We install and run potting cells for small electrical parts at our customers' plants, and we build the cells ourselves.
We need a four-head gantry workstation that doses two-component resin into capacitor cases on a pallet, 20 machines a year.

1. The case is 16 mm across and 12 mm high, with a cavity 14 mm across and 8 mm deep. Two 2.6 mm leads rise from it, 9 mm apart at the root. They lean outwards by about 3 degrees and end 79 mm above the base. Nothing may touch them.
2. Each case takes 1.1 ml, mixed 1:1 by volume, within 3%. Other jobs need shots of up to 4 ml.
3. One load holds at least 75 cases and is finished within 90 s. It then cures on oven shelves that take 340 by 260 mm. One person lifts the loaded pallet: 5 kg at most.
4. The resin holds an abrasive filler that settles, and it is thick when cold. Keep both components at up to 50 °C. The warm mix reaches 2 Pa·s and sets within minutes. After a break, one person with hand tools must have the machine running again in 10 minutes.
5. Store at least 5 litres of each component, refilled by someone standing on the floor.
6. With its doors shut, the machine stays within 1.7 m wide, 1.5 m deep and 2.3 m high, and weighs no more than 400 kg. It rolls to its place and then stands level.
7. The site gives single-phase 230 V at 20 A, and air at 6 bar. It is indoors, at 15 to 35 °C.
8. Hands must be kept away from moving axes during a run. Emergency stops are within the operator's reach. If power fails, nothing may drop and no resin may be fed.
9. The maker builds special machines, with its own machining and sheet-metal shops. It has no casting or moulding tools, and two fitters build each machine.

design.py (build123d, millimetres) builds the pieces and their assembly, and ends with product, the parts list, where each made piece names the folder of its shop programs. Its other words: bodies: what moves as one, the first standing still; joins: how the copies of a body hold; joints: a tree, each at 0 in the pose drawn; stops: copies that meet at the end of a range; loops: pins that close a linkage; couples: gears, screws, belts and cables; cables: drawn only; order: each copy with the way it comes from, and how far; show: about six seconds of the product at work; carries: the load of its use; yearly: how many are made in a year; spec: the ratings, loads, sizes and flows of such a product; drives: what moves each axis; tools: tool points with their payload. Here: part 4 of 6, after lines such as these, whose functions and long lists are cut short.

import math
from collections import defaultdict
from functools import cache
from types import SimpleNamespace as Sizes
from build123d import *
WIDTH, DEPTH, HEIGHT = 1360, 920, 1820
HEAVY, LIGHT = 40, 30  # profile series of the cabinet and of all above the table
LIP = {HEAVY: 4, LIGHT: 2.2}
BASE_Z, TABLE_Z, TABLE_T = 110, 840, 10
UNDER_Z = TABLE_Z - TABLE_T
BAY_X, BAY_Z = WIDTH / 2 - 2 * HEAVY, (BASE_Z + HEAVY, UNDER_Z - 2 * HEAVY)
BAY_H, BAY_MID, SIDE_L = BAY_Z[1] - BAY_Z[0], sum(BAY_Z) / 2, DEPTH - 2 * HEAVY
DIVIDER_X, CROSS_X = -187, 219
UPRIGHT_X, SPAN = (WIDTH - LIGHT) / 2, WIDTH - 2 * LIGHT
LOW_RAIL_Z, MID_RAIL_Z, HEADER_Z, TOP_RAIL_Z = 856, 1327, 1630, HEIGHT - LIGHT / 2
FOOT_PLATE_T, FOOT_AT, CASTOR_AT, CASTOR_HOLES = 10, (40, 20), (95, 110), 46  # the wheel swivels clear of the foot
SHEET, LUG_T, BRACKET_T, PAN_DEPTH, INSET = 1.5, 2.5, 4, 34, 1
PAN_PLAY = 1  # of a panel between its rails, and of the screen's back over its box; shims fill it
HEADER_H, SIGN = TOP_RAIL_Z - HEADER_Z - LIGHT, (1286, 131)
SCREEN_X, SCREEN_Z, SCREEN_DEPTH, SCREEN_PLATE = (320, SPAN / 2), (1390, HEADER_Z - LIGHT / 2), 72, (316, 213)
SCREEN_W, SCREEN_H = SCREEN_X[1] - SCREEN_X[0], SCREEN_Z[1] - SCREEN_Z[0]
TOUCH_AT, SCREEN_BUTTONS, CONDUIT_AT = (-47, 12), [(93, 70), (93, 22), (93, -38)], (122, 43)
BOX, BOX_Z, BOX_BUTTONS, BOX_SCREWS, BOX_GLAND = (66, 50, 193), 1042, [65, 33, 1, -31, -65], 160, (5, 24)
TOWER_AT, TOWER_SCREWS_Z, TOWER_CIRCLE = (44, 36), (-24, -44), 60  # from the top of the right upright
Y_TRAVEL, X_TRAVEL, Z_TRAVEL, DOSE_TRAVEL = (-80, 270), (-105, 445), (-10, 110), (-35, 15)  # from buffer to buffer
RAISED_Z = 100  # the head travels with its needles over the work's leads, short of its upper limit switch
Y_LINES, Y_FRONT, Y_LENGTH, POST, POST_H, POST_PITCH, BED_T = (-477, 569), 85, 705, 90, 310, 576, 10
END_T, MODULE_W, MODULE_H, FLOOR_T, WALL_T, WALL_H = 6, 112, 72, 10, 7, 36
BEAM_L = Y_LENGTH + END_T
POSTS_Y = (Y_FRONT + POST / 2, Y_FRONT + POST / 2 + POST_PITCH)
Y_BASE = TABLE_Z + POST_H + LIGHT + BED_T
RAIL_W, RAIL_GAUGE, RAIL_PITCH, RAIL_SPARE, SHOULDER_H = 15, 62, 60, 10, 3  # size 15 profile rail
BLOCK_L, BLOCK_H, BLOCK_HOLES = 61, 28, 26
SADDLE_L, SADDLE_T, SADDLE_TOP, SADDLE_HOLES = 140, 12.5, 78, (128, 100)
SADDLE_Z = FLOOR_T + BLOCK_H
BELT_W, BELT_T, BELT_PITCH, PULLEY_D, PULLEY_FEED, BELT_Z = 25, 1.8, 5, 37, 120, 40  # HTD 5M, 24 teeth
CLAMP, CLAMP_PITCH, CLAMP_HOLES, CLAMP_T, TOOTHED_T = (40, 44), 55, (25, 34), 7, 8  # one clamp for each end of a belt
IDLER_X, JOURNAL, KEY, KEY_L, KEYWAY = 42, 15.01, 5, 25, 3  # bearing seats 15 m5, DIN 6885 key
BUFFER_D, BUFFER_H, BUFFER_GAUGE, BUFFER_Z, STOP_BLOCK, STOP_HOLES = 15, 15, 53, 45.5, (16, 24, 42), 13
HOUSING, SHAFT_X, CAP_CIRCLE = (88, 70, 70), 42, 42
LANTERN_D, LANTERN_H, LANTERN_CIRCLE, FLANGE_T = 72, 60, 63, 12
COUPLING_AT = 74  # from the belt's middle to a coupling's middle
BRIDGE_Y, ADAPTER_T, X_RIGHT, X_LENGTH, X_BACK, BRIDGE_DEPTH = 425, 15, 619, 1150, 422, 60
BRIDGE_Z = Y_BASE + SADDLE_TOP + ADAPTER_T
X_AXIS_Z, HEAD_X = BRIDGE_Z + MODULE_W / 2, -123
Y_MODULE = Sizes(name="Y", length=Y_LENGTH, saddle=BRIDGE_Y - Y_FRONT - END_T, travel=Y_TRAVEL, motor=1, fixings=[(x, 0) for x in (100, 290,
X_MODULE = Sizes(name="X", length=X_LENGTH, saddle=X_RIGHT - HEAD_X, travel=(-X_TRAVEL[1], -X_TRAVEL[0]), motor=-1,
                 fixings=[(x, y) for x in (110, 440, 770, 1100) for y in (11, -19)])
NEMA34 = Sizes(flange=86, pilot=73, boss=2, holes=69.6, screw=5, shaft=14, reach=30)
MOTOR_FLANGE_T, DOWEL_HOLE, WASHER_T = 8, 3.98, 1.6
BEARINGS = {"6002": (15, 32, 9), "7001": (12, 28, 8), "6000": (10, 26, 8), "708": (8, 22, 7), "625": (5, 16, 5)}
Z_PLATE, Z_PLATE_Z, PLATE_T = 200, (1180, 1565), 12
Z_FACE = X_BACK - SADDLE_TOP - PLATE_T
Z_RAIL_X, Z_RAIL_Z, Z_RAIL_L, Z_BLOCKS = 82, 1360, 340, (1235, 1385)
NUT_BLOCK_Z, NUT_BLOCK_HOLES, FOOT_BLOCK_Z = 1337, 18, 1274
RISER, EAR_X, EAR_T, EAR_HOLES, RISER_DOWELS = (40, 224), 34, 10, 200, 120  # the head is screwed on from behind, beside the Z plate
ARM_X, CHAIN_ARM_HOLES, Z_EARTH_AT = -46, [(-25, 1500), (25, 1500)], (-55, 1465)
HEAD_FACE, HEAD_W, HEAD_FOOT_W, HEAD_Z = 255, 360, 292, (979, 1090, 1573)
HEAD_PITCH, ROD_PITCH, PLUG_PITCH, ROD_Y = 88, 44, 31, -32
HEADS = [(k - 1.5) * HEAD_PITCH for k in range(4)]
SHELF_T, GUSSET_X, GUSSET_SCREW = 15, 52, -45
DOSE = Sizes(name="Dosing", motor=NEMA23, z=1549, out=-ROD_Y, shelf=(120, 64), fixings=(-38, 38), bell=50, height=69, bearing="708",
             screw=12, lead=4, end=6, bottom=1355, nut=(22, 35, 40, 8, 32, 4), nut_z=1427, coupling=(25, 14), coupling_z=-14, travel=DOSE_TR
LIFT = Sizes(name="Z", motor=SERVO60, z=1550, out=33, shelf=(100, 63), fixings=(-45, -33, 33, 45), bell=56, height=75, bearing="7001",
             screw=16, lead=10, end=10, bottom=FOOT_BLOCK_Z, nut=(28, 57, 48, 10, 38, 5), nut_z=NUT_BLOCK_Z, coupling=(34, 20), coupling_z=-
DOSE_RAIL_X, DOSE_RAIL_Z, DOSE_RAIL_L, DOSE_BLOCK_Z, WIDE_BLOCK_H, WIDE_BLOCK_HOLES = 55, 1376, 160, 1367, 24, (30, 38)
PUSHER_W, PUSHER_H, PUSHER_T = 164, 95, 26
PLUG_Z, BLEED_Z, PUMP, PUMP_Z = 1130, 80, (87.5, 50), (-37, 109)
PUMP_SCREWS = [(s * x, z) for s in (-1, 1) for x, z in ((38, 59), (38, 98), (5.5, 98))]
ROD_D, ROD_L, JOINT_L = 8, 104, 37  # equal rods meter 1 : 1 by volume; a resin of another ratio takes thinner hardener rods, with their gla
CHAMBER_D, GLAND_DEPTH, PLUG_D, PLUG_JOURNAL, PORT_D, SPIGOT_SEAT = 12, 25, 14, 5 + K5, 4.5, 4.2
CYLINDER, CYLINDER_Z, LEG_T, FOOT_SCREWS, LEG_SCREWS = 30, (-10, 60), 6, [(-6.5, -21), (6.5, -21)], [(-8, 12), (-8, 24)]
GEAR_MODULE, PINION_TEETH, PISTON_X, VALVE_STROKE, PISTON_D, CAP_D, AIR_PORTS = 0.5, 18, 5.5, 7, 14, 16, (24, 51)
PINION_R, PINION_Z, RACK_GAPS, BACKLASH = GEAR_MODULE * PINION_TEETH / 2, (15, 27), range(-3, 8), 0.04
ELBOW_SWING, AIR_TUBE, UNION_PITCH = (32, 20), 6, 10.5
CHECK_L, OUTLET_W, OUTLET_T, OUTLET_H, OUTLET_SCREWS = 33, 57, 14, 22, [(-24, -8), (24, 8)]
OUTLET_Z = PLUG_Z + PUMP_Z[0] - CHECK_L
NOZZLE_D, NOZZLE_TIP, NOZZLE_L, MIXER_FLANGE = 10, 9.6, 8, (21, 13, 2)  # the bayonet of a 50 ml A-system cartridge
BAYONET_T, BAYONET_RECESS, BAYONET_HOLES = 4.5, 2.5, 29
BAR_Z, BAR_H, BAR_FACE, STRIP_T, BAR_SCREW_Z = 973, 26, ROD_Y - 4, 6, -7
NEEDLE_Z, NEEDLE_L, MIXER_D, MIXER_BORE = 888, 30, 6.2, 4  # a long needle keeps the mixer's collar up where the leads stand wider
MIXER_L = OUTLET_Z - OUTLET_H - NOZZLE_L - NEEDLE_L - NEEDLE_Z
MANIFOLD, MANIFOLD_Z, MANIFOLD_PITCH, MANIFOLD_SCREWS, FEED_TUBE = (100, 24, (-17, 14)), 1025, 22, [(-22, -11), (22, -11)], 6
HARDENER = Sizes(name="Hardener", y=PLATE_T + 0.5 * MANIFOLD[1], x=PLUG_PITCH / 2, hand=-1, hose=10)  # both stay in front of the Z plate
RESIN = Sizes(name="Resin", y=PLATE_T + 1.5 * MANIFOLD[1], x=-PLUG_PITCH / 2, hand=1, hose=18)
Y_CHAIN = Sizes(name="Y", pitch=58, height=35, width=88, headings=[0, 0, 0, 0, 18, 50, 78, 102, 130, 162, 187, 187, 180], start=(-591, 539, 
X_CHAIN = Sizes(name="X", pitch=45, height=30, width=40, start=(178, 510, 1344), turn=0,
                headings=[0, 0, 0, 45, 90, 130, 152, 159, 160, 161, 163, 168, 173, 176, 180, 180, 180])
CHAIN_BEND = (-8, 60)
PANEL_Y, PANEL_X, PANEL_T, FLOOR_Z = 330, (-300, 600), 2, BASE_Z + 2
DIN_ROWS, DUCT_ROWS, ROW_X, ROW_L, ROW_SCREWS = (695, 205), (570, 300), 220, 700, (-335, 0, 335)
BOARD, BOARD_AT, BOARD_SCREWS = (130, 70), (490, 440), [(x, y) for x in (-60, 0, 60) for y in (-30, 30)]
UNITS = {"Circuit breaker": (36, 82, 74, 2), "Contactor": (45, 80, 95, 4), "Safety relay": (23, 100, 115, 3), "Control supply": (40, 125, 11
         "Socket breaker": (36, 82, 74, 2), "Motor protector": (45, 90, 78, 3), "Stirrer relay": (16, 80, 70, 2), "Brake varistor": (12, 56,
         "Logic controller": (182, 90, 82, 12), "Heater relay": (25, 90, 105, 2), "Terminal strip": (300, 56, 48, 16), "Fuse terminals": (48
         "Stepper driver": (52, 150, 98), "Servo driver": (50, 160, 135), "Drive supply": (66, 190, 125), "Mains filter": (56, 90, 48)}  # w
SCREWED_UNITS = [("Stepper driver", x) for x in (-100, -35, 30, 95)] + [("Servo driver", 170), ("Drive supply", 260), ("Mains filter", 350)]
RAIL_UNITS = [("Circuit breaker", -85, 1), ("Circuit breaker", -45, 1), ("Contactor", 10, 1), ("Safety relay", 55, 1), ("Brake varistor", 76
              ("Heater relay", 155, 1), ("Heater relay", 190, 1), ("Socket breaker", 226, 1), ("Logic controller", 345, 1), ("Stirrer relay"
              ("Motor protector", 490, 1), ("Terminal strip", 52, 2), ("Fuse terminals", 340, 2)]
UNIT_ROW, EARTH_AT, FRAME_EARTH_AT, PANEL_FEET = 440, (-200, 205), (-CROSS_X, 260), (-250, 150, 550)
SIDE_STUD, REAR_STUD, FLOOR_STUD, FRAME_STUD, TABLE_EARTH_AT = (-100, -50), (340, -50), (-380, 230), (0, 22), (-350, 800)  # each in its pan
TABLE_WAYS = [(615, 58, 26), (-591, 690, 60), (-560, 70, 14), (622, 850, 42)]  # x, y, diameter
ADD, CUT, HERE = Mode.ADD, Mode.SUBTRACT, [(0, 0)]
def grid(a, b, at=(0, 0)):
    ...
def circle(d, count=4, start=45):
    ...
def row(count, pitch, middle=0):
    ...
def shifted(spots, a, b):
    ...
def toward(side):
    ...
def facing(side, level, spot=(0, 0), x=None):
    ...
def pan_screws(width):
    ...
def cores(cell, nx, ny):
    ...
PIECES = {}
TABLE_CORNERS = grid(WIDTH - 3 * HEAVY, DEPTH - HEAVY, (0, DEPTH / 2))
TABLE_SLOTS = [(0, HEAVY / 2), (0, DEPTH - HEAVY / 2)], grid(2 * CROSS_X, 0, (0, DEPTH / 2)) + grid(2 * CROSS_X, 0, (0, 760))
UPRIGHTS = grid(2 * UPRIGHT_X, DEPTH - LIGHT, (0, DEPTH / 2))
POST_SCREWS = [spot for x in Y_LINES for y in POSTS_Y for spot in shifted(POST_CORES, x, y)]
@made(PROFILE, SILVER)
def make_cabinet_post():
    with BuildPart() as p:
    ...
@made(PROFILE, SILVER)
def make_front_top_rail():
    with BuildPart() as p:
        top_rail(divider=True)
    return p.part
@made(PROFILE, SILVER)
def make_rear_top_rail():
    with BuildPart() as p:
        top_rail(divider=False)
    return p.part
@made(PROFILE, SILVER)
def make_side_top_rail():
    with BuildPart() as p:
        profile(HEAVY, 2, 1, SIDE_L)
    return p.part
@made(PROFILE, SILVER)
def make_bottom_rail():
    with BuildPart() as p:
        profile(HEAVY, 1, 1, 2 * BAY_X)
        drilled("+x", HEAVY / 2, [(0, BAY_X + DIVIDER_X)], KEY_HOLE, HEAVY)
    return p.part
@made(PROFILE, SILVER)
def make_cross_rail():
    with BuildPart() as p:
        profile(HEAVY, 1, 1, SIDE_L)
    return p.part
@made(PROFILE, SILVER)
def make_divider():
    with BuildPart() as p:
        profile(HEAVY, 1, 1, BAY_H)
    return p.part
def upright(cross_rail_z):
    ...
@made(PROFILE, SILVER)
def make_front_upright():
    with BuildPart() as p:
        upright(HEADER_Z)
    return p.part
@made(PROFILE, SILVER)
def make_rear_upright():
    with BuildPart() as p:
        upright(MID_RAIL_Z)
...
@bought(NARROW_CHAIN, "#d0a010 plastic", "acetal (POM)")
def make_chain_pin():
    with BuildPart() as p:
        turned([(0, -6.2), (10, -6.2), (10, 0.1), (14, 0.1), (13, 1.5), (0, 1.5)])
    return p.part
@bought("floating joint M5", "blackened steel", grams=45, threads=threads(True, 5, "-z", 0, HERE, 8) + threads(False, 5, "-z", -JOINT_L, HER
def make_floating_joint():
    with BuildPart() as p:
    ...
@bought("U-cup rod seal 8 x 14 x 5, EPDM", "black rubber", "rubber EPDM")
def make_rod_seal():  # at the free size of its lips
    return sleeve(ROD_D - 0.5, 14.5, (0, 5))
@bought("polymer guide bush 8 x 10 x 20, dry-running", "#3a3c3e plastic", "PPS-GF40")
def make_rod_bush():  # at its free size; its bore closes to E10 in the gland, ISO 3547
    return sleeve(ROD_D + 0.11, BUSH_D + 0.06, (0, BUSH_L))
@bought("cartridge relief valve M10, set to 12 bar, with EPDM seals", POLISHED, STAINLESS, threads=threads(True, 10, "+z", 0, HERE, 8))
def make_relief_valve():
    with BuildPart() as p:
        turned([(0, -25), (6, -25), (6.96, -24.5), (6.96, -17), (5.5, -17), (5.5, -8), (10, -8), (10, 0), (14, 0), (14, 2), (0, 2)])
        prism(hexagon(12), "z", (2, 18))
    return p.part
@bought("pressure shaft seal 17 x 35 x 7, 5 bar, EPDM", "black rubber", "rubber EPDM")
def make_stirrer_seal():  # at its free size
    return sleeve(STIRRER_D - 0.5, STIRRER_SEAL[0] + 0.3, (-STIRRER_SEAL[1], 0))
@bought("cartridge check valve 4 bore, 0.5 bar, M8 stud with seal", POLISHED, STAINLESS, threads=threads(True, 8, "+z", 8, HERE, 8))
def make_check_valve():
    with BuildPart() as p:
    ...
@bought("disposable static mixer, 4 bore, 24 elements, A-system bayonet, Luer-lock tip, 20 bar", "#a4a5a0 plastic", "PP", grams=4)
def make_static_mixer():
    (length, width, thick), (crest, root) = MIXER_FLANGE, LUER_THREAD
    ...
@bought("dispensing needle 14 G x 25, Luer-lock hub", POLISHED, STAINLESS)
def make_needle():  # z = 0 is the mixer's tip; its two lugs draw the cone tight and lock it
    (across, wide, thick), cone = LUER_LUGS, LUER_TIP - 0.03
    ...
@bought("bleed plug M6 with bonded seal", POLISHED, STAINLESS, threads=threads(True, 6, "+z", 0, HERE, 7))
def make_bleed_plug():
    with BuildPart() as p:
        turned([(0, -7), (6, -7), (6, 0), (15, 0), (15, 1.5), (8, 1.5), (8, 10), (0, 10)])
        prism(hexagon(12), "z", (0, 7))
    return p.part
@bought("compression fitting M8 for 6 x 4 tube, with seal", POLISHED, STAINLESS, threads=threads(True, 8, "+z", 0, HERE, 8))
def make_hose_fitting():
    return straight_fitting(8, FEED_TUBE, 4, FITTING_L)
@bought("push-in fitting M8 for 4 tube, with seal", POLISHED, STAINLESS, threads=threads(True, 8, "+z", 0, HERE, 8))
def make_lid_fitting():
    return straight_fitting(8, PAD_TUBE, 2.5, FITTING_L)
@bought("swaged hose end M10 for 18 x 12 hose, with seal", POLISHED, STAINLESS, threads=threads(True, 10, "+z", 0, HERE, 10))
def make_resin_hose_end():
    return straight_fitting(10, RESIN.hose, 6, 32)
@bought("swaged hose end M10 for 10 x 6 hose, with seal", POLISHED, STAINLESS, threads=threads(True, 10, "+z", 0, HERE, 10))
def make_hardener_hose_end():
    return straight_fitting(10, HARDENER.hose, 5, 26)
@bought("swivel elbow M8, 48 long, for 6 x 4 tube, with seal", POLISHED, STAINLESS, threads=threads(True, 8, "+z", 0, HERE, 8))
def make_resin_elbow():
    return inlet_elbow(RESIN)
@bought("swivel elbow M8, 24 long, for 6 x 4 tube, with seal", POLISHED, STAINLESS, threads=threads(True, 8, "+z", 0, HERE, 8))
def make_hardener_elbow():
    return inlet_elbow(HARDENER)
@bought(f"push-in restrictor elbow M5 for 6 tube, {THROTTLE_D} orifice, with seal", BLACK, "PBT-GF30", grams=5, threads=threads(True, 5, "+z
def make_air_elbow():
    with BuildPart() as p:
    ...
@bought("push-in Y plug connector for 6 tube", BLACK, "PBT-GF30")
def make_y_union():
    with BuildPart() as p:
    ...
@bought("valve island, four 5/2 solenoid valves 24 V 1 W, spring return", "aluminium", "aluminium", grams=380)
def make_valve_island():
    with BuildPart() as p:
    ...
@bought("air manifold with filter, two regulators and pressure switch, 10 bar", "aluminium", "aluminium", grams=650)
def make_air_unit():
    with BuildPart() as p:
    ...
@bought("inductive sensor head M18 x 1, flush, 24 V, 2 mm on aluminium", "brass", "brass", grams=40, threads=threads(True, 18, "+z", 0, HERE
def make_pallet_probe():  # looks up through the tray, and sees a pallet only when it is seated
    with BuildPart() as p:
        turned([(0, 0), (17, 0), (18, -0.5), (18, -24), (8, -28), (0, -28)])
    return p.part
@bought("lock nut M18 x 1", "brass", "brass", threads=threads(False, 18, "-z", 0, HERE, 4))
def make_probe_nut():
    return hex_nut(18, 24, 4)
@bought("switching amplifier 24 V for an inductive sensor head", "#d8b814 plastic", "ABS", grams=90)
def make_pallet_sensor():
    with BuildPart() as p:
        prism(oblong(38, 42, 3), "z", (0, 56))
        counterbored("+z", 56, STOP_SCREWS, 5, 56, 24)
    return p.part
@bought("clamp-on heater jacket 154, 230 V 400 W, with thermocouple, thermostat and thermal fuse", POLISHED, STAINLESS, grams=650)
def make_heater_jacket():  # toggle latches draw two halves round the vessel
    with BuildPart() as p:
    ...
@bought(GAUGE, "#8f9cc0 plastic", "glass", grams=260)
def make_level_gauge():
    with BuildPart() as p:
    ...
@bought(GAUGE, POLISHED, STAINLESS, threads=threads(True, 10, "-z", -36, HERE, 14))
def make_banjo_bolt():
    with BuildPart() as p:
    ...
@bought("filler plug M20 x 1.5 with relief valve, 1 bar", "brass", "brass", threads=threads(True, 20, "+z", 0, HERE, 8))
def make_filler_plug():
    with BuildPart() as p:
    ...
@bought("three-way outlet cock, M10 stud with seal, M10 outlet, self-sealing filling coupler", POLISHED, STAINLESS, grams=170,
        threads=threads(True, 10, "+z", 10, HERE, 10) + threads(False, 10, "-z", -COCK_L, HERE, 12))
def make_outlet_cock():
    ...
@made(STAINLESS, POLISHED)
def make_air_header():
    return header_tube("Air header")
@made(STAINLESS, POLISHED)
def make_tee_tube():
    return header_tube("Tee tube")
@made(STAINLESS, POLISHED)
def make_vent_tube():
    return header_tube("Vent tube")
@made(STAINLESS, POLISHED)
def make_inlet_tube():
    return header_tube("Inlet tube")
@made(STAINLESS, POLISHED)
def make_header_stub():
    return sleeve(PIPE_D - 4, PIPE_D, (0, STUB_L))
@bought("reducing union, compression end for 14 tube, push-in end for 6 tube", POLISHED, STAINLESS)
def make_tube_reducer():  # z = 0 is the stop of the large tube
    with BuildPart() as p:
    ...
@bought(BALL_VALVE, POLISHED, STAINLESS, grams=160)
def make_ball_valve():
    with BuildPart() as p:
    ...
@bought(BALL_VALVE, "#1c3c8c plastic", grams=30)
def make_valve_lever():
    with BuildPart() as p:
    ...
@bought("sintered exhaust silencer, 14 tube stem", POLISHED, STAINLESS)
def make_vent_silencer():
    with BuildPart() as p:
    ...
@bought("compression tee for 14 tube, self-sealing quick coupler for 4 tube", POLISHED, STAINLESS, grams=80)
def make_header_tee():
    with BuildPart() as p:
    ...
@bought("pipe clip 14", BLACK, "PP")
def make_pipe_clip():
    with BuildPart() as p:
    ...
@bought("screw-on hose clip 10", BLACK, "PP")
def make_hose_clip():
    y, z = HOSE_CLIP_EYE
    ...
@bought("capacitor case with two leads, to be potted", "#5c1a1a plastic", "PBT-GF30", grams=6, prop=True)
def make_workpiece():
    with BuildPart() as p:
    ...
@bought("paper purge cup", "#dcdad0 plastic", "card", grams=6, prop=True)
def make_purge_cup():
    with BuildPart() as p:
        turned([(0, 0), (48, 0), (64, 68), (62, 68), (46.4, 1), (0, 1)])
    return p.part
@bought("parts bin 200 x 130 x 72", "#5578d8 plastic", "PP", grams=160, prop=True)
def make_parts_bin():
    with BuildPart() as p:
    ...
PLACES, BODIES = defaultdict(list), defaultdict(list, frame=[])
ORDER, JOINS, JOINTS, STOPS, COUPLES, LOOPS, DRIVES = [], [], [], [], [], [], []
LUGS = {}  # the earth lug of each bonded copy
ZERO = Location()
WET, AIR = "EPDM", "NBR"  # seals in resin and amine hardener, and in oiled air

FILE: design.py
class Fitter:
    """Puts copies on a body, in the coordinates of a sub-assembly, and notes each step."""

    def __init__(self, body="frame", frame=ZERO, steps=ORDER):
        self.body, self.frame, self.steps = body, frame, steps

    def at(self, place):
        return Fitter(self.body, self.frame * place, self.steps)

    def on(self, body):
        return Fitter(body, self.frame, self.steps)

    def bench(self):
        return Fitter(self.body, self.frame, [])

    def point(self, *p):
        return [round(v, 4) for v in (self.frame * Pos(*p)).position]

    def way(self, side, length=1):
        return [round(v * length, 6) for v in (self.frame * Pos(toward(side))).position - self.frame.position]

    def step(self, names, side, travel, then=None, **words):
        move = {"path": [self.way(side, travel), self.way(*then)]} if then else {"from": self.way(side), "travel": travel}
        self.steps.append({"put": names, **({} if "in_place" in words else move), **words})

    def bring(self, bench, side, travel, then=None):
        name = "unit of " + bench.steps[0]["put"][0]
        self.steps.append({"group": name, "steps": bench.steps})
        self.step(["@" + name], side, travel, then)

    def copy(self, piece, place=ZERO, **joins):
        PLACES[piece].append(self.frame * place)
        name = f"{piece}-{len(PLACES[piece])}"
        BODIES[self.body].append(name)
        JOINS.extend([name, other, how] for how, other in joins.items())
        return name

    def put(self, piece, place=ZERO, side="+z", travel=60, then=None, **joins):
        name = self.copy(piece, place, **joins)
        self.step([name], side, travel, then)
        return name

    def several(self, piece, side, level, spots, travel=30, then=None, upright=False):
        names = [self.copy(piece, facing("+z" if upright else side, level, spot)) for spot in spots]
        self.step(names, side, travel, then)
        return names

    def screws(self, kind, d, length, side, level, spots, travel=None, then=None, locked=False):
        piece = f"{kind} screw {'M' * (kind != 'Tapping')}{d}x{length}"
        if locked or length <= (2.5 if kind == "Button" else 2) * d:  # short screws, and those that clamp rubber, carry a locking patch
            piece += " with nylon patch"
        PIECES[piece] = {"bought": f"{STANDARDS[kind]}{d}x{length}", "finish": "blackened steel" if kind in ("Cap", "Set") else "zinc steel"}
        return self.several(piece, side, level, spots, travel or length + 2, then)

    def slot_nuts(self, side, level, spots, along, cell=LIGHT):
        """Hammer nuts drop into the slot of a face and turn across it."""
        across = next(axis for axis in "xyz" if axis not in (side[1], along))
        for spot in spots:
            place = facing(side, level, spot, across) * Pos(0, 0, -LIP[cell])
            self.step([self.copy("Slot nut", place)], side, 12, turn={"at": self.point(place.position), "axis": self.way(side), "angle": 90})

    def bearing(self, number, place, side, turning, housing, shaft=None):
        for ring in ("inner", "outer"):
            PIECES[f"Bearing {number} {ring}"] = {"bought": f"angular contact ball bearing {number}" if number[0] == "7" else f"BEARING {number}", "material": "steel"}
        outer = self.copy(f"Bearing {number} outer", place, press=housing)
        inner = self.on(turning).copy(f"Bearing {number} inner", place, **({"press": shaft} if shaft else {}))
        self.step([outer, inner], side, 80)
        return inner

    def o_ring(self, bore, compound, z, side, cord=1.5):
        piece = f"O ring {bore}x{cord} {compound}"
        PIECES[piece] = {"bought": f"ORING {bore}x{cord}", "material": f"rubber {compound}"}
        self.put(piece, Pos(0, 0, z), side, 40)

    def grommet(self, d, side, level, spot, panel):
        PIECES[f"Grommet {d}"] = {"bought": f"push-in cable grommet for a {d} hole", "material": "rubber", "finish": "black rubber"}
        self.put(f"Grommet {d}", facing(side, level, spot), side, 20, press=panel)

    def joint(self, name, kind, moves, side, at=(0, 0, 0), **words):
        JOINTS.append({"name": name, "type": kind, "on": self.body, "moves": moves, "at": self.point(*at), "axis": self.way(side), **words})
        return self.on(moves)


def latest(piece, ahead=0):
    return f"{piece}-{len(PLACES[piece]) + ahead}"


def stops(joint, travel, *pairs):
    STOPS.extend({"joint": joint, "at": at, "between": list(pair)} for at, pair in zip(travel, pairs))


def fit_rail(fit, piece, start, axis, length, cell, side="+z", travel=100, high=1, ends=("-z", "+z")):
    """A rail with its end bolts started; their heads slide into the slots of the next profile."""
    place = Plane(start, (1, 0, 0) if axis == "z" else (0, 0, 1), toward(axis)).location
    fit.put(piece, place, side, travel)
    for end in ends:
        fit.at(place).screws("Button", 8, 20, end, length + LIP[cell] if end == "+z" else -LIP[cell], cores(cell, high, 1))


def slide_rail(fit, piece, start, axis, length, travel):
    bench = fit.bench()
    fit_rail(bench, piece, start, axis, length, LIGHT)
    fit.bring(bench, "+z", travel)


def fit_pan(fit, piece, width, height, slot_at, cell=HEAVY, bench=None):
    """A panel goes in between two rails from outside, is shimmed at the top, and is screwed from inside."""
    spots = [(x, slot_at) for x in pan_screws(width)]
    for side, s in (("+z", -1), ("-z", 1)):
        fit.slot_nuts(side, s * height / 2, spots, "x", cell)
    if bench:
        fit.bring(bench, "-y", 100)
    else:
        fit.put(piece, ZERO, "-y", 100)
    fit.step([fit.copy("Panel shim", Pos(*spot, height / 2 - PAN_PLAY)) for spot in spots], "-y", 40)
    for side, level in (("+z", SHEET - height / 2), ("-z", height / 2 - PAN_PLAY - SHEET)):
        for spot in spots:
            fit.screws("Button", 5, 10, side, level, [spot], 40, ("+y", 100))


def fit_cabinet(fit):
    h, front, rear = HEAVY / 2, HEAVY / 2, DEPTH - HEAVY / 2
    fit_rail(fit, "Front top rail", (-BAY_X, front, UNDER_Z - HEAVY), "x", 2 * BAY_X, HEAVY, high=2)
    for piece, start, axis, length in [("Cross rail", (x, HEAVY, UNDER_Z - h), "y", SIDE_L) for x in (CROSS_X, -CROSS_X)] + [("Divider", (DIVIDER_X, front, BAY_Z[0]), "z", BAY_H)]:
        bench = fit.bench()
        fit_rail(bench, piece, start, axis, length, HEAVY)
        fit.bring(bench, "-x", start[0] + BAY_X + HEAVY)
    fit_rail(fit, "Rear top rail", (-BAY_X, rear, UNDER_Z - HEAVY), "x", 2 * BAY_X, HEAVY, "-x", 900, high=2)
    fit_rail(fit, "Bottom rail", (-BAY_X, front, BASE_Z + h), "x", 2 * BAY_X, HEAVY, "-x", 900)
    for s in (1, -1):
        end, x = fit.bench(), s * (WIDTH / 2 - h)
        fit_rail(end, "Side top rail", (x, HEAVY, UNDER_Z - HEAVY), "y", SIDE_L, HEAVY, high=2)
        for y in (front, rear):
            end.put("Cabinet post", Location((x - s * h, y, BASE_Z), 90 - 90 * s), "-z", 100)
        fit.bring(end, "+z", 750)
        bench = fit.bench()
        fit_rail(bench, "Cross rail", (x, HEAVY, BASE_Z + h), "y", SIDE_L, HEAVY)
        fit.bring(bench, "-z", 60)
    bench = fit.bench()
    fit_rail(bench, "Bottom rail", (-BAY_X, rear, BASE_Z + h), "x", 2 * BAY_X, HEAVY)
    fit.bring(bench, "-z", 60)


def fit_feet(fit):
    under = BASE_Z - FOOT_PLATE_T
    for sx, sy in grid(2, 2):
        def corner(spots):
            return [(sx * (x - WIDTH / 2), DEPTH / 2 + sy * (y - DEPTH / 2)) for x, y in spots]
        fit.put("Foot plate", Plane((*corner(HERE)[0], under + FOOT_PLATE_T / 2), (sx, 0, 0), (0, 0, sx * sy)).location, "-z")
        fit.screws("Button", 8, 20, "-z", under, corner(grid(HEAVY, 0, FOOT_AT)))
        castor = fit.at(Pos(*corner([CASTOR_AT])[0], under))
        castor.step([castor.copy("Castor fork"), castor.copy("Castor wheel", facing("+y", 0, (25, -61.5)))], "-z", 40)
        for spot in grid(CASTOR_HOLES, CASTOR_HOLES):
            castor.screws("Button", 6, 12, "-z", -3, [spot], then=("+y" if spot[1] > 0 else "-y", 20))
        foot = fit.at(Pos(*corner([FOOT_AT])[0])).bench()
        foot.put("Foot stud")
        foot.put("Foot pad", ZERO, "-z")
        foot.put("Foot nut", Pos(0, 0, under - 10.8))
        fit.bring(foot, "-z", 40)


def fit_earth(fit, copy, thickness):
    LUGS[copy] = fit.put("Earth lug")
    fit.screws("Button", 5, 10, "+z", 1, HERE, 40)
    fit.several("Panel nut", "-z", -thickness, HERE)


def fit_stud(fit, panel):
    """An earth stud, lug and nut, from the outer face of a sheet."""
    fit.put("Earth stud", ZERO, "-z", 20, press=panel)
    LUGS[panel] = fit.put("Earth lug", Pos(0, 0, SHEET), travel=12)
    fit.several("Panel nut", "+z", SHEET + 1, HERE, 12)


def studded(fit, piece, spot):
    """A panel on the bench, with its earth stud in its face."""
    bench = fit.bench()
    fit_stud(bench.at(facing("+y", 0, spot, "-z")), bench.put(piece))
    return bench


def fit_switchgear(fit):
    bench = fit.bench()
    bench.put("Back plate", Pos(0, PANEL_Y, FLOOR_Z + SHEET))
    face = bench.at(facing("-y", PANEL_Y))
    for piece, rows, t in (("Din rail", DIN_ROWS, 1), ("Wiring duct", DUCT_ROWS, 2)):
        for z in rows:
            face.put(piece, Pos(ROW_X, z))
            face.screws("Tapping", 4.2, 9.5, "+z", t, shifted(ROW_HOLES, ROW_X, z))
    for piece, x, rail in RAIL_UNITS:
        face.put(piece, Pos(x, DIN_ROWS[rail - 1]), snap=f"Din rail-{rail}")
    for piece, x in SCREWED_UNITS:
        face.put(piece, Pos(x, UNIT_ROW))
        face.screws("Tapping", 4.2, 9.5, "+z", 2, grid(0, UNITS[piece][1] + 12, (x, UNIT_ROW)))
    fit_earth(face.at(Pos(*EARTH_AT)), "Back plate-1", PANEL_T)
    face.several("Board spacer", "+z", 0, shifted(BOARD_SCREWS, *BOARD_AT))
    face.several("Spacer nut", "-z", -PANEL_T, shifted(BOARD_SCREWS, *BOARD_AT))
    face.put("Output board", Pos(*BOARD_AT, 10))
    face.screws("Cap", 3, 6, "+z", 11.6, shifted(BOARD_SCREWS, *BOARD_AT))
    hangers = grid(2 * CROSS_X, 0, (0, PANEL_Y + 18))
    fit.slot_nuts("-z", UNDER_Z - HEAVY, hangers + [FRAME_EARTH_AT], "y", HEAVY)
    LUGS["Cross rail-2"] = fit.put("Earth lug", facing("-z", UNDER_Z - HEAVY, FRAME_EARTH_AT, "-y"), "-z")
    fit.screws("Button", 5, 10, "-z", UNDER_Z - HEAVY - 1, [FRAME_EARTH_AT])
    fit.bring(bench, "-z", 720)
    fit.screws("Button", 5, 10, "-z", UNDER_Z - HEAVY - PANEL_T, hangers, 80)
    floor = fit.at(Location((0, DEPTH / 2, FLOOR_Z), (90, 0, 0)))
    fit_pan(floor, "Floor pan", WIDTH - 2 * HEAVY - 1, SIDE_L, BASE_Z + HEAVY / 2 - FLOOR_Z, bench=studded(floor, "Floor pan", FLOOR_STUD))
    feet = [(x, PANEL_Y + 18) for x in PANEL_FEET]
    fit.screws("Button", 5, 10, "-z", FLOOR_Z, feet)
    fit.several("Panel nut", "+z", FLOOR_Z + SHEET + PANEL_T, feet, 60)


def fit_table(fit):
    bench = fit.bench()
    table = bench.put("Table", Pos(0, 0, TABLE_Z))
    for x, y, d in TABLE_WAYS:
        bench.grommet(d, "+z", TABLE_Z, (x, y), table)
    LUGS[table] = bench.put("Earth lug", facing("-z", UNDER_Z, TABLE_EARTH_AT, "-y"), "-z")
    bench.screws("Button", 5, 10, "-z", UNDER_Z - 1, [TABLE_EARTH_AT])
    for x, y in UPRIGHTS:
        bench.put("Front upright" if y < DEPTH / 2 else "Rear upright", Pos(x, y, TABLE_Z))
    bench.screws("Sunk", 8, 20, "-z", UNDER_Z, UPRIGHTS)
    for x in Y_LINES:
        for y in POSTS_Y:
            bench.put("Gantry post", Pos(x, y, TABLE_Z))
    bench.several("Post washer", "-z", UNDER_Z, POST_SCREWS)
    bench.screws("Cap", 8, 30, "-z", UNDER_Z - WASHER_T, POST_SCREWS)
    bench.screws("Button", 8, 20, "+z", TABLE_Z + POST_H + LIP[LIGHT], POST_SCREWS)
    for spots, along in zip(TABLE_SLOTS, "xy"):
        fit.slot_nuts("+z", UNDER_Z, spots, along, HEAVY)
    fit.bring(bench, "+z", 100)
    fit.screws("Sunk", 8, 20, "+z", TABLE_Z, TABLE_CORNERS)
    fit.screws("Sunk", 5, 20, "+z", TABLE_Z, TABLE_SLOTS[0] + TABLE_SLOTS[1])
    for x in Y_LINES:
        fit.put("Gantry beam", facing("+y", Y_FRONT, (x, TABLE_Z + POST_H + LIGHT / 2)), "-y", BEAM_L + 20)


def fit_coupling(fit, shaft, hub="Coupling hub", spider="Coupling spider"):
    """Hub and spider of a jaw coupling about z = 0, on a shaft that comes from below."""
    fit.put(hub, Rot(180, 0, 0), clamp=shaft)
    fit.put(spider)


def fit_motor(fit, name, motor, turning, hub, hub_z):
    """A motor, its half of the coupling clamped on beforehand."""
    bench = fit.bench()
    case, shaft = bench.copy(f"{name} motor"), bench.on(turning).copy(f"{name} motor shaft")
    bench.step([case, shaft], "+z", 45)
    bench.on(turning).put(hub, Pos(0, 0, hub_z), "-z", clamp=shaft)
    fit.bring(bench, "+z", 45)
    fit.screws("Cap", motor.screw, 16, "+z", MOTOR_FLANGE_T, grid(motor.holes, motor.holes))
    return [case, shaft]


def fit_lantern_drive(fit, name, turning, shaft, socket=90):
    """Lantern, coupling, flange and motor on a face at z = 0; the window looks along +x."""
    top, coupling_z = LANTERN_H + FLANGE_T, COUPLING_AT - HOUSING[1] / 2
    fit.put("Motor lantern")
    fit.screws("Cap", 4, 16, "+z", 8, circle(CAP_CIRCLE))
    fit_coupling(fit.on(turning).at(Pos(0, 0, coupling_z)), shaft)
    fit.put("Motor flange", Pos(0, 0, LANTERN_H), travel=30)
    fit.screws("Cap", 4, 12, "+z", top - 7, circle(LANTERN_CIRCLE))
    return fit_motor(fit.at(Location((0, 0, top), socket)), name, NEMA34, turning, "Coupling hub", coupling_z - top)


def fit_guide(fit, rail, length, block, moving, places, side="-x"):
    """A rail along x, centred on the origin, and its blocks, slid on from one end."""
    fit.put(rail, travel=40)
    fit.screws("Cap", 4, 16, "+z", 9, [(x, 0) for x in rail_holes(length)])
    return [fit.on(moving).put(block, Pos(x, 0), side, length / 2 + x + BLOCK_L / 2 + 2, then=("+z", 60)) for x in sorted(places, reverse=True)][::-1]


def fit_switch(fit):
    fit.put("Limit switch", travel=20)
    fit.screws("Cap", 3, 12, "+z", 6, grid(12, 0))


def fit_module(fit, module, moving, turning, shaft_piece, fixing, driven=True):
    """A belt module along x, idler end first; gives its pulley shaft and the pairs that end its travel."""
    name, (length, middle) = module.name, rail_of(module)
    fit.put(f"{name} module body")
    fit.screws("Sunk", 5, fixing, "+z", FLOOR_T, module.fixings)
    for y in row(2, RAIL_GAUGE):
        fit_guide(fit.at(Pos(middle, y, FLOOR_T)), f"{name} rail", length, "Rail block", moving, row(2, SADDLE_L - BLOCK_L, module.saddle - middle))
    buffers = []
    for x, y in stop_blocks_of(module):
        stop = fit.at(Location((x, y, FLOOR_T), 180 * (x > middle))).bench()
        stop.put("Stop block")
        buffers += stop.several("End buffer", "+x", STOP_BLOCK[0] / 2, [(0, BUFFER_Z - FLOOR_T)])
        fit.bring(stop, "+z", 50)
    fit.screws("Cap", 5, 50, "+z", FLOOR_T + STOP_BLOCK[2], stop_screws_of(module))
    saddle = fit.on(moving).at(Pos(module.saddle, 0))
    slider = saddle.put("Saddle", Pos(0, 0, SADDLE_Z))
    saddle.screws("Cap", 4, 12, "+z", SADDLE_Z + SADDLE_T - 5, SADDLE_SCREWS)
    for spot in SADDLE_DOWELS if driven else ():
        saddle.put("Dowel", Pos(*spot, SADDLE_TOP - 7), press=slider)
    saddle.several("Toothed plate", "+z", SADDLE_Z + SADDLE_T, CLAMP_SPOTS)

    tension, axle, idling = fit.bench(), facing("+y", 0, (IDLER_X, BELT_Z)), f"idler {len(PLACES['Idler fork']) + 1}"
    fork = tension.put("Idler fork", Pos(0, 0, FLOOR_T))
    idler = tension.joint(idling, "hinge", idling, "+y", (IDLER_X, 0, BELT_Z)).copy("Idler pulley", axle)
    tension.step([tension.copy("Idler hub", axle), idler], "+z", 50)
    tension.put("Idler pin", axle * Pos(0, 0, -22.5), "+y", press=fork)
    fit.bring(tension, "+z", 60)
    fit.put("Idler end plate", ZERO, "-x", 30)
    fit.screws("Cap", 4, 16, "-x", -END_T, END_SCREWS)

    end = fit.at(Pos(module.length + END_T, 0))
    drive, axis = end.bench(), facing("+y" if module.motor > 0 else "-y", 0, (SHAFT_X, BELT_Z), "+z")
    housing, hub, half = drive.put("Drive housing"), drive.at(axis), HOUSING[1] / 2
    wheel = hub.on(turning).put("Drive pulley", ZERO, "+x")
    keyed = hub.on(turning).bench()
    shaft = keyed.put(shaft_piece)
    keyed.put("Pulley key", ZERO, "+x", 10)
    hub.bring(keyed, "+z", 130)
    hub.on(turning).screws("Set", 5, 6, "+x", KEY_FLOOR + KEY + 6, HERE)
    for side in ("+z", "-z"):
        cheek = hub.at(facing(side, 0))
        cheek.on(turning).put("Pulley spacer", Pos(0, 0, 15))
        cheek.bearing("6002", Pos(0, 0, half - 11), "+z", turning, housing, shaft)
    for side in ("-z",) if driven else ("+z", "-z"):
        cheek = hub.at(facing(side, 0))
        cheek.put("Bearing cap", Pos(0, 0, half))
        cheek.screws("Button", 4, 12, "+z", half + 4, circle(CAP_CIRCLE))
    drive.put("Drive end plate", Location((-END_T, 0), 180), "-x")
    drive.screws("Sunk", 5, 16, "-x", -END_T, HOUSING_SCREWS)
    end.bring(drive, "+x", 30)
    end.screws("Cap", 4, 16, "+x", 0, END_SCREWS)

    band = fit.copy(f"{name} belt", Pos(IDLER_X, 0, BELT_Z))
    fit.step([band], "+z", 0, in_place="threaded")
    clamp_z = BELT_Z + PULLEY_D / 2
    saddle.several("Belt clamp", "+z", clamp_z, CLAMP_SPOTS)
    saddle.screws("Button", 5, 25, "+z", clamp_z + CLAMP_T, CLAMP_SCREWS, locked=True)
    fit.screws("Cap", 5, 16, "-x", -END_T, TENSION_SCREWS)
    fit.screws("Cap", 5, 14, "+z", FLOOR_T + 6, FORK_SCREWS)
    end.put("Housing lid", Pos(0, 0, HOUSING[2]))
    end.screws("Button", 4, 8, "+z", HOUSING[2] + 2, LID_SCREWS)
    fit.put(f"{name} module cover", Pos(0, 0, MODULE_H))
    fit.screws("Button", 4, 8, "+z", MODULE_H, cover_screws(module))
    COUPLES.append({"follows": idling, "drive": turning, "between": [idler, wheel], "belt": band})
    return end.at(axis), shaft, [(slider, buffers[1]), (slider, buffers[3])]


def fit_belt_drive(fit, module, axis, shaft, turning, rated, peak):
    """Motor and limit switches of the module fitted last."""
    joint, side = module.name.lower(), "+y" if module.motor > 0 else "-y"
    fit.joint(turning, "hinge", turning, "+y", (module.length + END_T + SHAFT_X, 0, BELT_Z))
    motor = fit_lantern_drive(axis.at(Pos(0, 0, HOUSING[1] / 2)), module.name, turning, shaft)
    for x in sensors_of(module):
        fit_switch(fit.at(facing(side, module.motor * MODULE_W / 2, (x, SENSOR_Z), "-x" if module.motor > 0 else "+x")))
    COUPLES.insert(0, {"follows": turning, "drive": joint, "ratio": module.motor * 360 / PULLEY_FEED,
                       "between": [latest("Drive pulley"), latest("Saddle")], "belt": latest(f"{module.name} belt")})
    DRIVES.append({"joint": joint, "by": motor, "rated": rated, "peak": peak, "speed": 500, "brake": False})


def fit_gantry(fit):
    raised = {"z": RAISED_Z}  # the controller lifts the needles over the work before it travels
    bridge = fit.joint("y", "slide", "bridge", "+y", (Y_LINES[0], BRIDGE_Y, Y_BASE + 20), range=Y_TRAVEL, after=raised | Y_CHAIN_RESTING)
    for x, piece in zip(Y_LINES, ("Through shaft", "Pulley shaft")):
        line = fit.at(Location((x, Y_FRONT + END_T, Y_BASE), 90))
        line.slot_nuts("+z", -BED_T, Y_MODULE.fixings, "x")
        line.put("Module bed")
        axis, shaft, ends = fit_module(line, Y_MODULE, "bridge", "y shaft", piece, 25, driven=x < 0)
        if x < 0:
            fit_belt_drive(line, Y_MODULE, axis, shaft, "y shaft", 280, 420)
            stops("y", Y_TRAVEL, *ends)
            axis = axis.at(Rot(180, 0, 0))
        axis.on("y shaft").at(Pos(0, 0, COUPLING_AT)).put("Coupling hub", Rot(180, 0, 0), clamp=shaft)
    link = fit.on("y shaft").at(facing("+x", sum(Y_LINES) / 2, (Y_FRONT + BEAM_L + END_T + SHAFT_X, Y_BASE + BELT_Z))).bench()
    shaft = link.put("Cross shaft")
    for side, s in (("+z", 1), ("-z", -1)):
        fit_coupling(link.at(facing(side, s * ((Y_LINES[1] - Y_LINES[0]) / 2 - COUPLING_AT))), shaft)
    fit.bring(link, "+z", 80)

    bench, beam_at = bridge.bench(), (X_BACK + BRIDGE_DEPTH / 2, BRIDGE_Z + POST / 2)
    bench.put("Bridge beam", facing("+x", X_RIGHT - X_LENGTH, beam_at, "+z"))
    seats = [Location((x, BRIDGE_Y, BRIDGE_Z - ADAPTER_T), 90) for x in Y_LINES]
    for seat in map(bench.at, seats):
        seat.slot_nuts("-z", ADAPTER_T, ADAPTER_SCREWS, "y")
        seat.put("Bridge adapter", ZERO, "-z")
        seat.screws("Cap", 5, 16, "-z", 6, ADAPTER_SCREWS)
    bridge.bring(bench, "+z", 60)
    for seat in map(bridge.at, seats):
        seat.screws("Cap", 5, 16, "+z", ADAPTER_T - 9, grid(*SADDLE_HOLES))
    bridge.joint("x", "slide", "carriage", "+x", (HEAD_X, X_BACK - 20, X_AXIS_Z), range=X_TRAVEL, after=raised | X_CHAIN_RESTING)
    line = bridge.at(facing("-y", X_BACK, (X_RIGHT, X_AXIS_Z), "-x"))
    line.slot_nuts("+z", 0, X_MODULE.fixings, "x")
    axis, shaft, ends = fit_module(line, X_MODULE, "carriage", "x shaft", "Pulley shaft", 16)
    fit_belt_drive(line, X_MODULE, axis, shaft, "x shaft", 150, 220)
    stops("x", X_TRAVEL, *ends[::-1])


def fit_screw_drive(fit, drive, joint, moving, carrier, rated, peak, speed):
    """Ball screw, bell and motor under and on a shelf at the origin; gives the nut and the upper buffer."""
    name, turning, (_, _, width) = drive.name, f"{joint} screw", BEARINGS[drive.bearing]
    bench = fit.bench()
    slide, spindle = bench.on(moving).at(Pos(0, 0, drive.nut_z - drive.z)), bench.joint(turning, "hinge", turning, "+z", (0, 0, width - drive.height))
    slide.put(carrier)
    nut, screw = slide.copy(f"{name} ball nut"), spindle.copy(f"{name} ball screw")
    bench.step([nut, screw], "+z", 120)
    slide.screws("Cap", drive.nut[5], 4 * drive.nut[5], "+z", drive.nut[3], circle(drive.nut[4]))
    buffer = spindle.put(f"{name} buffer", travel=120, press=screw)
    bench.bearing(drive.bearing, Pos(0, 0, -drive.height), "+z", turning, latest(f"{name} bell", 1), screw)
    housing = bench.put(f"{name} bell", travel=90)
    bench.bearing(drive.bearing, Pos(0, 0, lock_level(drive) - width), "+z", turning, housing, screw)
    spindle.put(f"{name} lock nut", Pos(0, 0, lock_level(drive)), travel=70)
    spider, hub = ("Dosing spider", "Dosing motor hub") if drive is DOSE else ("Coupling spider", "Coupling hub")
    fit_coupling(spindle.at(Pos(0, 0, drive.coupling_z)), screw, f"{name} screw hub", spider)
    fit.bring(bench, "-z", 6, then=("-y", 120))
    fit.screws("Cap", 4, 16, "+z", SHELF_T - drive.motor.boss - 5, circle(drive.bell - 8))
    motor = fit_motor(fit.at(Pos(0, 0, SHELF_T)), name, drive.motor, turning, hub, drive.coupling_z - SHELF_T)
    COUPLES.append({"follows": turning, "drive": joint, "ratio": -360 / drive.lead, "between": [screw, nut], "unit": True})
    DRIVES.append({"joint": joint, "by": motor, "rated": rated, "peak": peak, "speed": speed, "brake": drive is LIFT})
    return nut, buffer


def fit_lift(fit):
    """The Z axis, from the Z plate's face."""
    head = fit.joint("z", "slide", "head", "+z", (0, -15, Z_RAIL_Z), range=Z_TRAVEL)
    fit.put("Z plate", Pos(0, 0, X_AXIS_Z), "-y")
    fit.screws("Cap", 5, 16, "-y", 6, grid(*SADDLE_HOLES, (0, X_AXIS_Z)))
    axis = fit.at(Pos(0, -LIFT.out, LIFT.z))
    axis.put("Z shelf", ZERO, "-y")
    fit.screws("Cap", 5, 16, "+y", 6, Z_SHELF_SCREWS)
    nut, upper = fit_screw_drive(axis, LIFT, "z", "head", "Z nut block", 710, 2100, 250)
    foot = fit.at(Pos(0, -LIFT.out, FOOT_BLOCK_Z))
    lower = foot.on("z screw").put("Z lower buffer", ZERO, "-z", press="Z ball screw-1")
    foot.bearing("6000", Pos(0, 0, -8), "-z", "z screw", "Z foot block-1", "Z ball screw-1")
    foot.put("Z foot block", ZERO, "-z")
    fit.screws("Cap", 5, 16, "+y", 6, FOOT_BLOCK_SCREWS)
    stops("z", Z_TRAVEL, (nut, lower), (nut, upper))
    for x in row(2, 2 * Z_RAIL_X):
        fit_guide(fit.at(facing("-y", 0, (x, Z_RAIL_Z), "+z")), "Z rail", Z_RAIL_L, "Rail block", "head", [z - Z_RAIL_Z for z in Z_BLOCKS])
        riser = head.at(Pos(x, -BLOCK_H - RISER_T, RISER_Z))
        riser.put("Z riser", Rot(0, 180 * (x < 0), 0), "-y")
        riser.screws("Cap", 4, 16, "-y", RISER_T - 11.5, RISER_BLOCK_SCREWS)
    for spot in HEAD_DOWELS:
        head.put("Dowel", facing("-y", 7 - BLOCK_H - RISER_T, spot), "-y", press="Z riser-1")
    LUGS["Z plate-1"] = fit.put("Earth lug", facing("+y", PLATE_T, Z_EARTH_AT, "-x"), "+y")
    fit.screws("Button", 5, 10, "+y", PLATE_T + 1, [Z_EARTH_AT])
    for z in Z_SENSORS:
        fit_switch(fit.at(facing("+x", Z_PLATE / 2, (PLATE_T / 2, z), "+z")))
    for spot in HOSE_CLIP_SCREWS:
        fit.put("Hose clip", facing("+x", Z_PLATE / 2, spot, "+z"), "+x", 20)
    fit.screws("Cap", 4, 12, "+x", Z_PLATE / 2 + 4, HOSE_CLIP_SCREWS)


def fit_valve(fit):
    """A rotary plug and its rack-piston cylinder, from the pump block's face."""
    number = len(PLACES["Valve plug"]) + 1
    valve, turning = f"valve {number}", f"plug {number}"
    fit.put("Valve sleeve", facing("-y", 0), "-y", press=latest("Pump block"))
    bench = fit.joint(turning, "hinge", turning, "+y", (0, 15, 0)).at(facing("-y", 0)).bench()
    plug = bench.put("Valve plug")
    bench.o_ring(11, WET, PLUG_RING, "-z")
    fit.bring(bench, "-y", 60)
    bench = fit.bench()
    barrel = bench.at(Pos(0, -LEG_T - CYLINDER / 2, 0))
    cylinder = barrel.copy("Valve cylinder")
    rack = barrel.joint(valve, "slide", valve, "-z", (PISTON_X, 0, 15), range=(0, VALVE_STROKE)).at(Pos(PISTON_X, 0, 0))
    piston = rack.put("Rack piston")
    rack.o_ring(5.3, AIR, PISTON_RINGS[0], "-z")
    rack.o_ring(11, AIR, PISTON_RINGS[1], "+z")
    barrel.step([cylinder], "-z", 80)
    cap = barrel.put("Cylinder cap", Pos(PISTON_X, 0, CYLINDER_Z[1]))
    foot = bench.put("Valve foot", ZERO, "+y")
    bench.screws("Sunk", 3, 12, "+y", 0, LEG_SCREWS)
    for z, swing in zip(AIR_PORTS, ELBOW_SWING):
        barrel.put("Air elbow", facing("-y", -CYLINDER / 2, (PISTON_X, z)) * Rot(0, 0, swing), "-y", 20)
    fit.bring(bench, "-y", 60)
    fit.screws("Cap", 3, 40, "-y", 3.5 - LEG_T - CYLINDER, FOOT_SCREWS)
    fit.bearing("625", facing("+y", -LEG_T - CYLINDER), "-y", turning, cylinder, plug)
    stops(valve, (0, VALVE_STROKE), (piston, cap), (piston, foot))
    COUPLES.append({"follows": turning, "drive": valve, "ratio": math.degrees(1 / PINION_R), "between": [plug, piston]})
    DRIVES.append({"joint": valve, "by": [cylinder, piston], "rated": 62, "peak": 92, "speed": 100, "brake": False})  # back and forth at 6 bar


def fit_pump(head, moving):
    """One of the four pumps, built as a unit, from the head plate's face at the height of the plugs."""
    fit = head.bench()
    fit.put("Pump block")
    fit.screws("Set", 6, 6, "-z", PUMP_Z[0], RETURNS)  # these and the outlet block's side screws plug drilled passages, in thread sealant
    fit.several("Relief valve", "+y", 0, RELIEFS)
    fit.several("Bleed plug", "-y", -PUMP[1], grid(PLUG_PITCH, 0, (0, BLEED_Z)))
    for x in row(2, ROD_PITCH):
        gland = fit.at(Pos(x, ROD_Y, PUMP_Z[1])).bench()
        body = gland.put("Rod gland")
        gland.put("Rod bush", Pos(0, 0, BUSH_Z), "-z", press=body)
        gland.put("Rod seal", Pos(0, 0, BUSH_Z - 5), "-z", press=body)
        gland.o_ring(17, WET, -1.4, "-z", cord=2)
        fit.bring(gland, "+z", 30)
        plunger = fit.on(moving).at(Pos(x, ROD_Y, DOSE.nut_z - PUSHER_H - PLUG_Z))
        plunger.put("Dosing rod", Pos(0, 0, -JOINT_L), travel=80)
        plunger.put("Floating joint", travel=20)
    for feed in (RESIN, HARDENER):
        fit.several(f"{feed.name} elbow", "+y", 0, [(feed.x, 0)])
        fit_valve(fit.at(Pos(feed.x, -PUMP[1], 0)))
        fit.put("Check valve", Pos(feed.x, ROD_Y, PUMP_Z[0]), "-z", 20)
    outlet = fit.at(Pos(0, ROD_Y, OUTLET_Z - PLUG_Z))
    bench = outlet.bench()
    bench.put("Outlet block")
    for side, level in (("+x", OUTLET_W / 2), ("-x", -OUTLET_W / 2)):
        bench.screws("Button", 4, 6, side, level, [(0, -8)])
    bench.put("Bayonet plate", Pos(0, 0, -OUTLET_H), "-z", 20)
    bench.screws("Cap", 3, 10, "-z", -OUTLET_H - BAYONET_T, grid(BAYONET_HOLES, 0))
    for x in row(2, PLUG_PITCH):
        bench.at(Pos(x, 0)).o_ring(5, WET, 0.6 - SPIGOT_SEAT, "+z")
    outlet.bring(bench, "-z", 20)
    outlet.screws("Cap", 4, 55, "-z", -OUTLET_T, OUTLET_SCREWS)
    head.bring(fit, "-z", 9, ("-y", 80))  # in through its window, then up as its floating joints are screwed into the pusher
    head.screws("Cap", 4, 50, "-y", 8 - PUMP[1], PUMP_SCREWS)


def fit_mixers(fit):
    """The bar stays on when the mixers are changed: strip off, a quarter turn, down off the nozzle and out to the front."""
    bar = fit.at(Pos(0, 0, BAR_Z))
    fit.several("Bar spacer", "-z", HEAD_Z[0], BAR_SCREWS)
    bar.put("Needle bar", ZERO, "-z", 30)
    bar.screws("Cap", 5, 25, "-z", -10, BAR_SCREWS)
    for number, x in enumerate(HEADS, 1):
        nozzle = fit.at(Pos(x, ROD_Y, OUTLET_Z - OUTLET_H - NOZZLE_L))
        mixer, quarter = nozzle.copy("Static mixer", press=f"Outlet block-{number}"), {"at": nozzle.point(0, 0, 0), "axis": nozzle.way("+z"), "angle": 90}
        nozzle.step([mixer], "-z", NOZZLE_L + 2, ("-y", 60), turn=quarter)
        nozzle.step([nozzle.copy("Needle", Pos(0, 0, -MIXER_L), press=mixer)], "-z", 10, turn=quarter)
    bar.put("Needle strip", Pos(0, BAR_FACE, 0), "-y")
    bar.screws("Sunk", 4, 14, "-y", BAR_FACE - STRIP_T, STRIP_SCREWS)
    bar.screws("Set", 4, 6, "-y", ROD_Y - MIXER_D / 2 - 6, MIXER_SCREWS)


def fit_head(lift):
    """All that lifts, from the head plate's face. It is built and tried on the bench, and hung on the dowels of the left riser."""
    fit = lift.bench()
    fit.put("Head plate", Pos(0, 0, HEAD_Z[0]))
    for x, hand, side in zip(DOSE_UNITS, ("left", "right"), ("-x", "+x")):
        joint, moving, axis = f"{hand} dose", f"{hand} pusher", fit.at(Pos(x, ROD_Y, DOSE.z))
        axis.put("Dosing shelf", ZERO, "-y")
        for gusset in row(2, 2 * GUSSET_X):
            axis.put("Gusset", Pos(gusset, 0, 0), "-y")
        axis.screws("Cap", 4, 16, "+z", SHELF_T - 7, grid(2 * GUSSET_X, 0))
        fit.screws("Cap", 5, 16, "+y", 6, shifted(DOSE_BACK_SCREWS, x, 0))
        pusher = fit.joint(joint, "slide", moving, "+z", (x, -15, DOSE_BLOCK_Z), range=DOSE_TRAVEL)
        for rail in row(2, 2 * DOSE_RAIL_X, x):
            fit_guide(fit.at(facing("-y", 0, (rail, DOSE_RAIL_Z), "+z")), "Dosing rail", DOSE_RAIL_L, "Flanged block", moving, [DOSE_BLOCK_Z - DOSE_RAIL_Z])
        upper = fit_screw_drive(axis, DOSE, joint, moving, "Pusher", 1600, 2400, 30)
        pusher.screws("Cap", 5, 25, "-y", 8 - WIDE_BLOCK_H - PUSHER_T, shifted(PUSHER_SCREWS, x, DOSE.nut_z))
        for pump in row(2, HEAD_PITCH, x):
            fit_pump(fit.at(Pos(pump, 0, PLUG_Z)), moving)
        stops(joint, DOSE_TRAVEL, (latest("Floating joint"), latest("Rod gland")), upper)
        fit_switch(fit.at(facing(side, math.copysign(HEAD_W / 2, x), (PLATE_T / 2, DOSE_BLOCK_Z), "+z" if x > 0 else "-z")))
    for feed in (HARDENER, RESIN):
        manifold = fit.at(Location((0, feed.y, MANIFOLD_Z), 90 - 90 * feed.hand)).bench()
        manifold.put("Feed manifold")
        manifold.several("Hose fitting", "+z", MANIFOLD[2][1], [(port, 0) for port in row(len(HEADS), MANIFOLD_PITCH)])
        manifold.several(f"{feed.name} hose end", "+x", MANIFOLD[0] / 2, HERE)
        fit.bring(manifold, "+y", 60)
    fit.screws("Cap", 4, 55, "+y", PLATE_T + 2 * MANIFOLD[1], shifted(MANIFOLD_SCREWS, 0, MANIFOLD_Z))
    fit.screws("Button", 4, 8, "-y", 0, TIE_SCREWS)
    lift.bring(fit, "-y", 300)
    lift.screws("Cap", 6, 20, "+y", PLATE_T + EAR_T, HANG_SCREWS)
    lift.screws("Cap", 6, 16, "-y", 7, NUT_BLOCK_SCREWS)
    fit_mixers(lift)

def fit_chain(base, chain, moving, hung):
    """Links from the fixed anchor on; the last anchor is screwed to the moving body."""
    base, pins, last, piece = base.at(Location(chain.start, chain.turn)), chain_pins(chain), len(chain.headings) - 1, f"{chain.name} chain"
    fit, anchors = base.bench(), []
    for k, (pin, heading) in enumerate(zip(pins, chain.headings)):
        if 0 < k < last:
            bend = heading - chain.headings[k - 1]
            fit = fit.joint(f"{piece} {k}", "hinge", f"{piece} {k}", "-y", pin, range=(CHAIN_BEND[0] * (k > 1) - bend, CHAIN_BEND[1] - bend), limp=True)
        elif k:
            LOOPS.append({"between": [fit.body, moving], "at": fit.point(pin), "axis": fit.way("-y")})
            fit = fit.on(moving)
        link = fit.at(Location(pin, (0, -heading, 0)) * Rot(180 * (k == last and not hung), 0, 0))
        name = link.copy(f"{piece} anchor" if k in (0, last) else f"{piece} link")
        link.step([name], "+z", 0, in_place="opened")  # the cheeks spring over the next link's
        if k in (0, last):
            anchors.append(Fitter(link.body, link.frame))
        for side, s in (("+y", 1), ("-y", -1)) if k and chain is X_CHAIN else ():
            link.several("Chain pin", side, s * chain.width / 2, HERE, 7)
    base.bring(fit, "-y" if hung else "+y", chain.width + 20)
    for link, length in zip(anchors, (12, 8)):
        link.screws("Button", 4, length, "+z", 3 - chain.height / 2, anchor_screws(chain), chain.height + 14)
    anchors[0].several("Anchor nut", "-z", -2 - chain.height / 2, anchor_screws(chain), 10)


def rolled(chain, travel, hinges):
    """Angles of a chain's first hinges when its moving end has gone so far toward the bend."""
    def heading(k):
        k = min(max(k - travel / (2 * chain.pitch), 0), len(chain.headings) - 2) if k else 0
        return chain.headings[int(k)] + k % 1 * (chain.headings[int(k) + 1] - chain.headings[int(k)])
    return {f"{chain.name} chain {k}": round(heading(k) - heading(k - 1) - chain.headings[k] + chain.headings[k - 1], 3) for k in range(1, hinges + 1)}


def fit_chains(fit):
    spots, wall = [(y, Y_CHAIN.start[2] - Y_CHAIN.height / 2 + 18) for y in POSTS_Y], Y_LINES[0] - POST / 2
    fit.slot_nuts("-x", wall, spots, "z")
    fit.put("Y chain tray", Pos(Y_CHAIN.start) * Pos(0, 0, -Y_CHAIN.height / 2), "-x", 200)
    fit.screws("Button", 5, 10, "-x", wall - 2, spots)
    bridge, middle = fit.on("bridge"), (X_BACK + BRIDGE_DEPTH / 2, BRIDGE_Z + POST / 2)
    bridge.put("Y chain bracket", Pos(X_RIGHT - X_LENGTH, *middle), "+y", 80)
    bridge.screws("Button", 8, 20, "-x", X_RIGHT - X_LENGTH - BRACKET_T, grid(LIGHT, 0, middle))
    fit_chain(fit, Y_CHAIN, "bridge", hung=True)
    spots = [(X_CHAIN.start[0] + x, TROUGH_Z) for x in TROUGH_SCREWS]
    bridge.slot_nuts("+y", X_BACK + BRIDGE_DEPTH, spots, "x")
    bridge.put("X chain trough", Pos(X_CHAIN.start) * Pos(0, 0, -X_CHAIN.height / 2), "+y")
    bridge.screws("Button", 5, 10, "+y", X_BACK + BRIDGE_DEPTH + 2, spots)
    arm = fit.on("carriage").at(Pos(HEAD_X + ARM_X, Z_FACE + PLATE_T, ARM_Z))
    arm.put("X chain arm", ZERO, "+y")
    arm.screws("Button", 5, 12, "+y", BRACKET_T, shifted(CHAIN_ARM_HOLES, 0, -ARM_Z))
    arm.put("Valve island", Pos(*ISLAND_AT))
    arm.screws("Cap", 4, 10, "+z", 6, grid(56, 0, ISLAND_AT))
    fit_chain(bridge, X_CHAIN, "carriage", hung=False)


def fit_button(fit, piece, spot, thickness):
    fit.put(piece, Pos(*spot))
    fit.put("Button nut", Pos(*spot, -thickness - 5), "-z", 45)


def fit_side_rails(fit, z):
    for x in (-UPRIGHT_X, UPRIGHT_X):
        slide_rail(fit, "Side rail", (x, LIGHT, z), "y", DEPTH - 2 * LIGHT, HEIGHT - z + LIGHT)


def fit_canopy(fit):
    for z in (MID_RAIL_Z, TOP_RAIL_Z):
        fit_side_rails(fit, z)
        slide_rail(fit, "Long rail", (-SPAN / 2, DEPTH - LIGHT / 2, z), "x", SPAN, HEIGHT - z + LIGHT)
    bench, y = fit.bench(), LIGHT / 2
    fit_rail(bench, "Screen rail", (SCREEN_X[0], y, SCREEN_Z[0] - y), "x", SCREEN_W, LIGHT)
    fit_rail(bench, "Screen post", (SCREEN_X[0] - y, y, SCREEN_Z[0] - LIGHT), "z", SCREEN_H + LIGHT, LIGHT, ends=["+z"])
    fit_rail(bench, "Header rail", (-SPAN / 2, y, HEADER_Z), "x", SPAN, LIGHT, "-x", 400)
    fit.bring(bench, "+z", 500)
    slide_rail(fit, "Long rail", (-SPAN / 2, y, TOP_RAIL_Z), "x", SPAN, 50)


def fit_controls(fit):
    slot_at = LIGHT / 2 - INSET - SHEET
    header = fit.at(Pos(0, INSET + SHEET, (HEADER_Z + TOP_RAIL_Z) / 2))
    fit_pan(header, "Header panel", SPAN - 1, HEADER_H, slot_at, LIGHT)
    header.put("Sign plate", ZERO, "-y")
    header.screws("Tapping", 3.5, 9.5, "-y", -SHEET, SIGN_SCREWS)

    screen = fit.at(Pos(sum(SCREEN_X) / 2, INSET + SHEET, sum(SCREEN_Z) / 2))
    fit_pan(screen, "Screen box", SCREEN_W - 1, SCREEN_H, slot_at, LIGHT)
    screen.grommet(14, "+z", SCREEN_H / 2 - PAN_PLAY, CONDUIT_AT, "Screen box-1")
    screen.grommet(26, "+z", SHEET - SCREEN_H / 2, CONDUIT_AT, "Screen box-1")
    bench = screen.bench()
    plate, face = bench.put("Screen plate"), bench.at(facing("-y", -SHEET))
    face.put("Touch screen", Pos(*TOUCH_AT))
    face.put("Touch glass", Pos(*TOUCH_AT))
    face.put("Screen clip", Pos(*TOUCH_AT, -SHEET), "-z")
    for piece, spot in zip(("Green button", "Red button", "Stop button"), SCREEN_BUTTONS):
        fit_button(face, piece, spot, SHEET)
    screen.bring(bench, "-y", 60)
    screen.screws("Tapping", 3.5, 9.5, "-y", -SHEET, SCREEN_SCREWS)
    screen.several("Panel shim", "+z", SCREEN_H / 2 - PAN_PLAY, SCREEN_BACK_SCREWS)
    screen.put("Screen back", Pos(0, SCREEN_DEPTH, 0), "+y", 20)
    for side, level in zip(("-z", "+z"), SCREEN_BACK_Z):
        screen.screws("Tapping", 3.5, 9.5, side, level, SCREEN_BACK_SCREWS)

    box = fit.at(facing("-y", Y_FRONT, (Y_LINES[0], BOX_Z)))
    box.slot_nuts("+z", 0, grid(0, BOX_SCREWS), "y")
    box.put("Button box")
    box.screws("Button", 5, 10, "+z", 3, grid(0, BOX_SCREWS))
    box.several("Cable gland", "-y", -BOX[2] / 2, [BOX_GLAND])
    box.several("Gland nut", "+y", 3 - BOX[2] / 2, [BOX_GLAND], 8, then=("+z", 60))
    lid = box.at(Pos(0, 0, BOX[1])).bench()
    cover = lid.put("Button box lid")
    for colour, y in zip(("Green", "Black", "Blue", "Yellow", "Stop"), BOX_BUTTONS):
        lid.put("Legend plate", Pos(-21, y), glue=cover)
        fit_button(lid, f"{colour} button", (0, y), 3)
    box.bring(lid, "+z", 60)
    box.screws("Button", 4, 12, "+z", BOX[1], BOX_LID_SCREWS)

    corner, spots = fit.at(Pos(WIDTH / 2, 0, HEIGHT)), [(LIGHT / 2, z) for z in TOWER_SCREWS_Z]
    corner.slot_nuts("+x", 0, spots, "z")
    corner.put("Tower bracket", ZERO, "+x")
    corner.screws("Button", 5, 10, "+x", BRACKET_T, spots)
    corner.grommet(14, "-z", -BRACKET_T, TOWER_AT, "Tower bracket-1")
    tower = corner.at(Pos(*TOWER_AT))
    tower.put("Tower base")
    tower.screws("Cap", 4, 10, "+z", 5, circle(TOWER_CIRCLE))
    for piece, z in (("Green lamp", 95), ("Tower ring", 147), ("Red lamp", 159), ("Tower buzzer", 201)):
        tower.put(piece, Pos(0, 0, z))

    strip, spots = fit.at(facing("-x", -WIDTH / 2, (HEAVY / 2, 715), "-y")), grid(0, 160, (0, -2))
    strip.slot_nuts("+z", 0, spots, "y", HEAVY)
    strip.put("Socket strip")
    strip.screws("Cap", 5, 16, "+z", 8, spots)
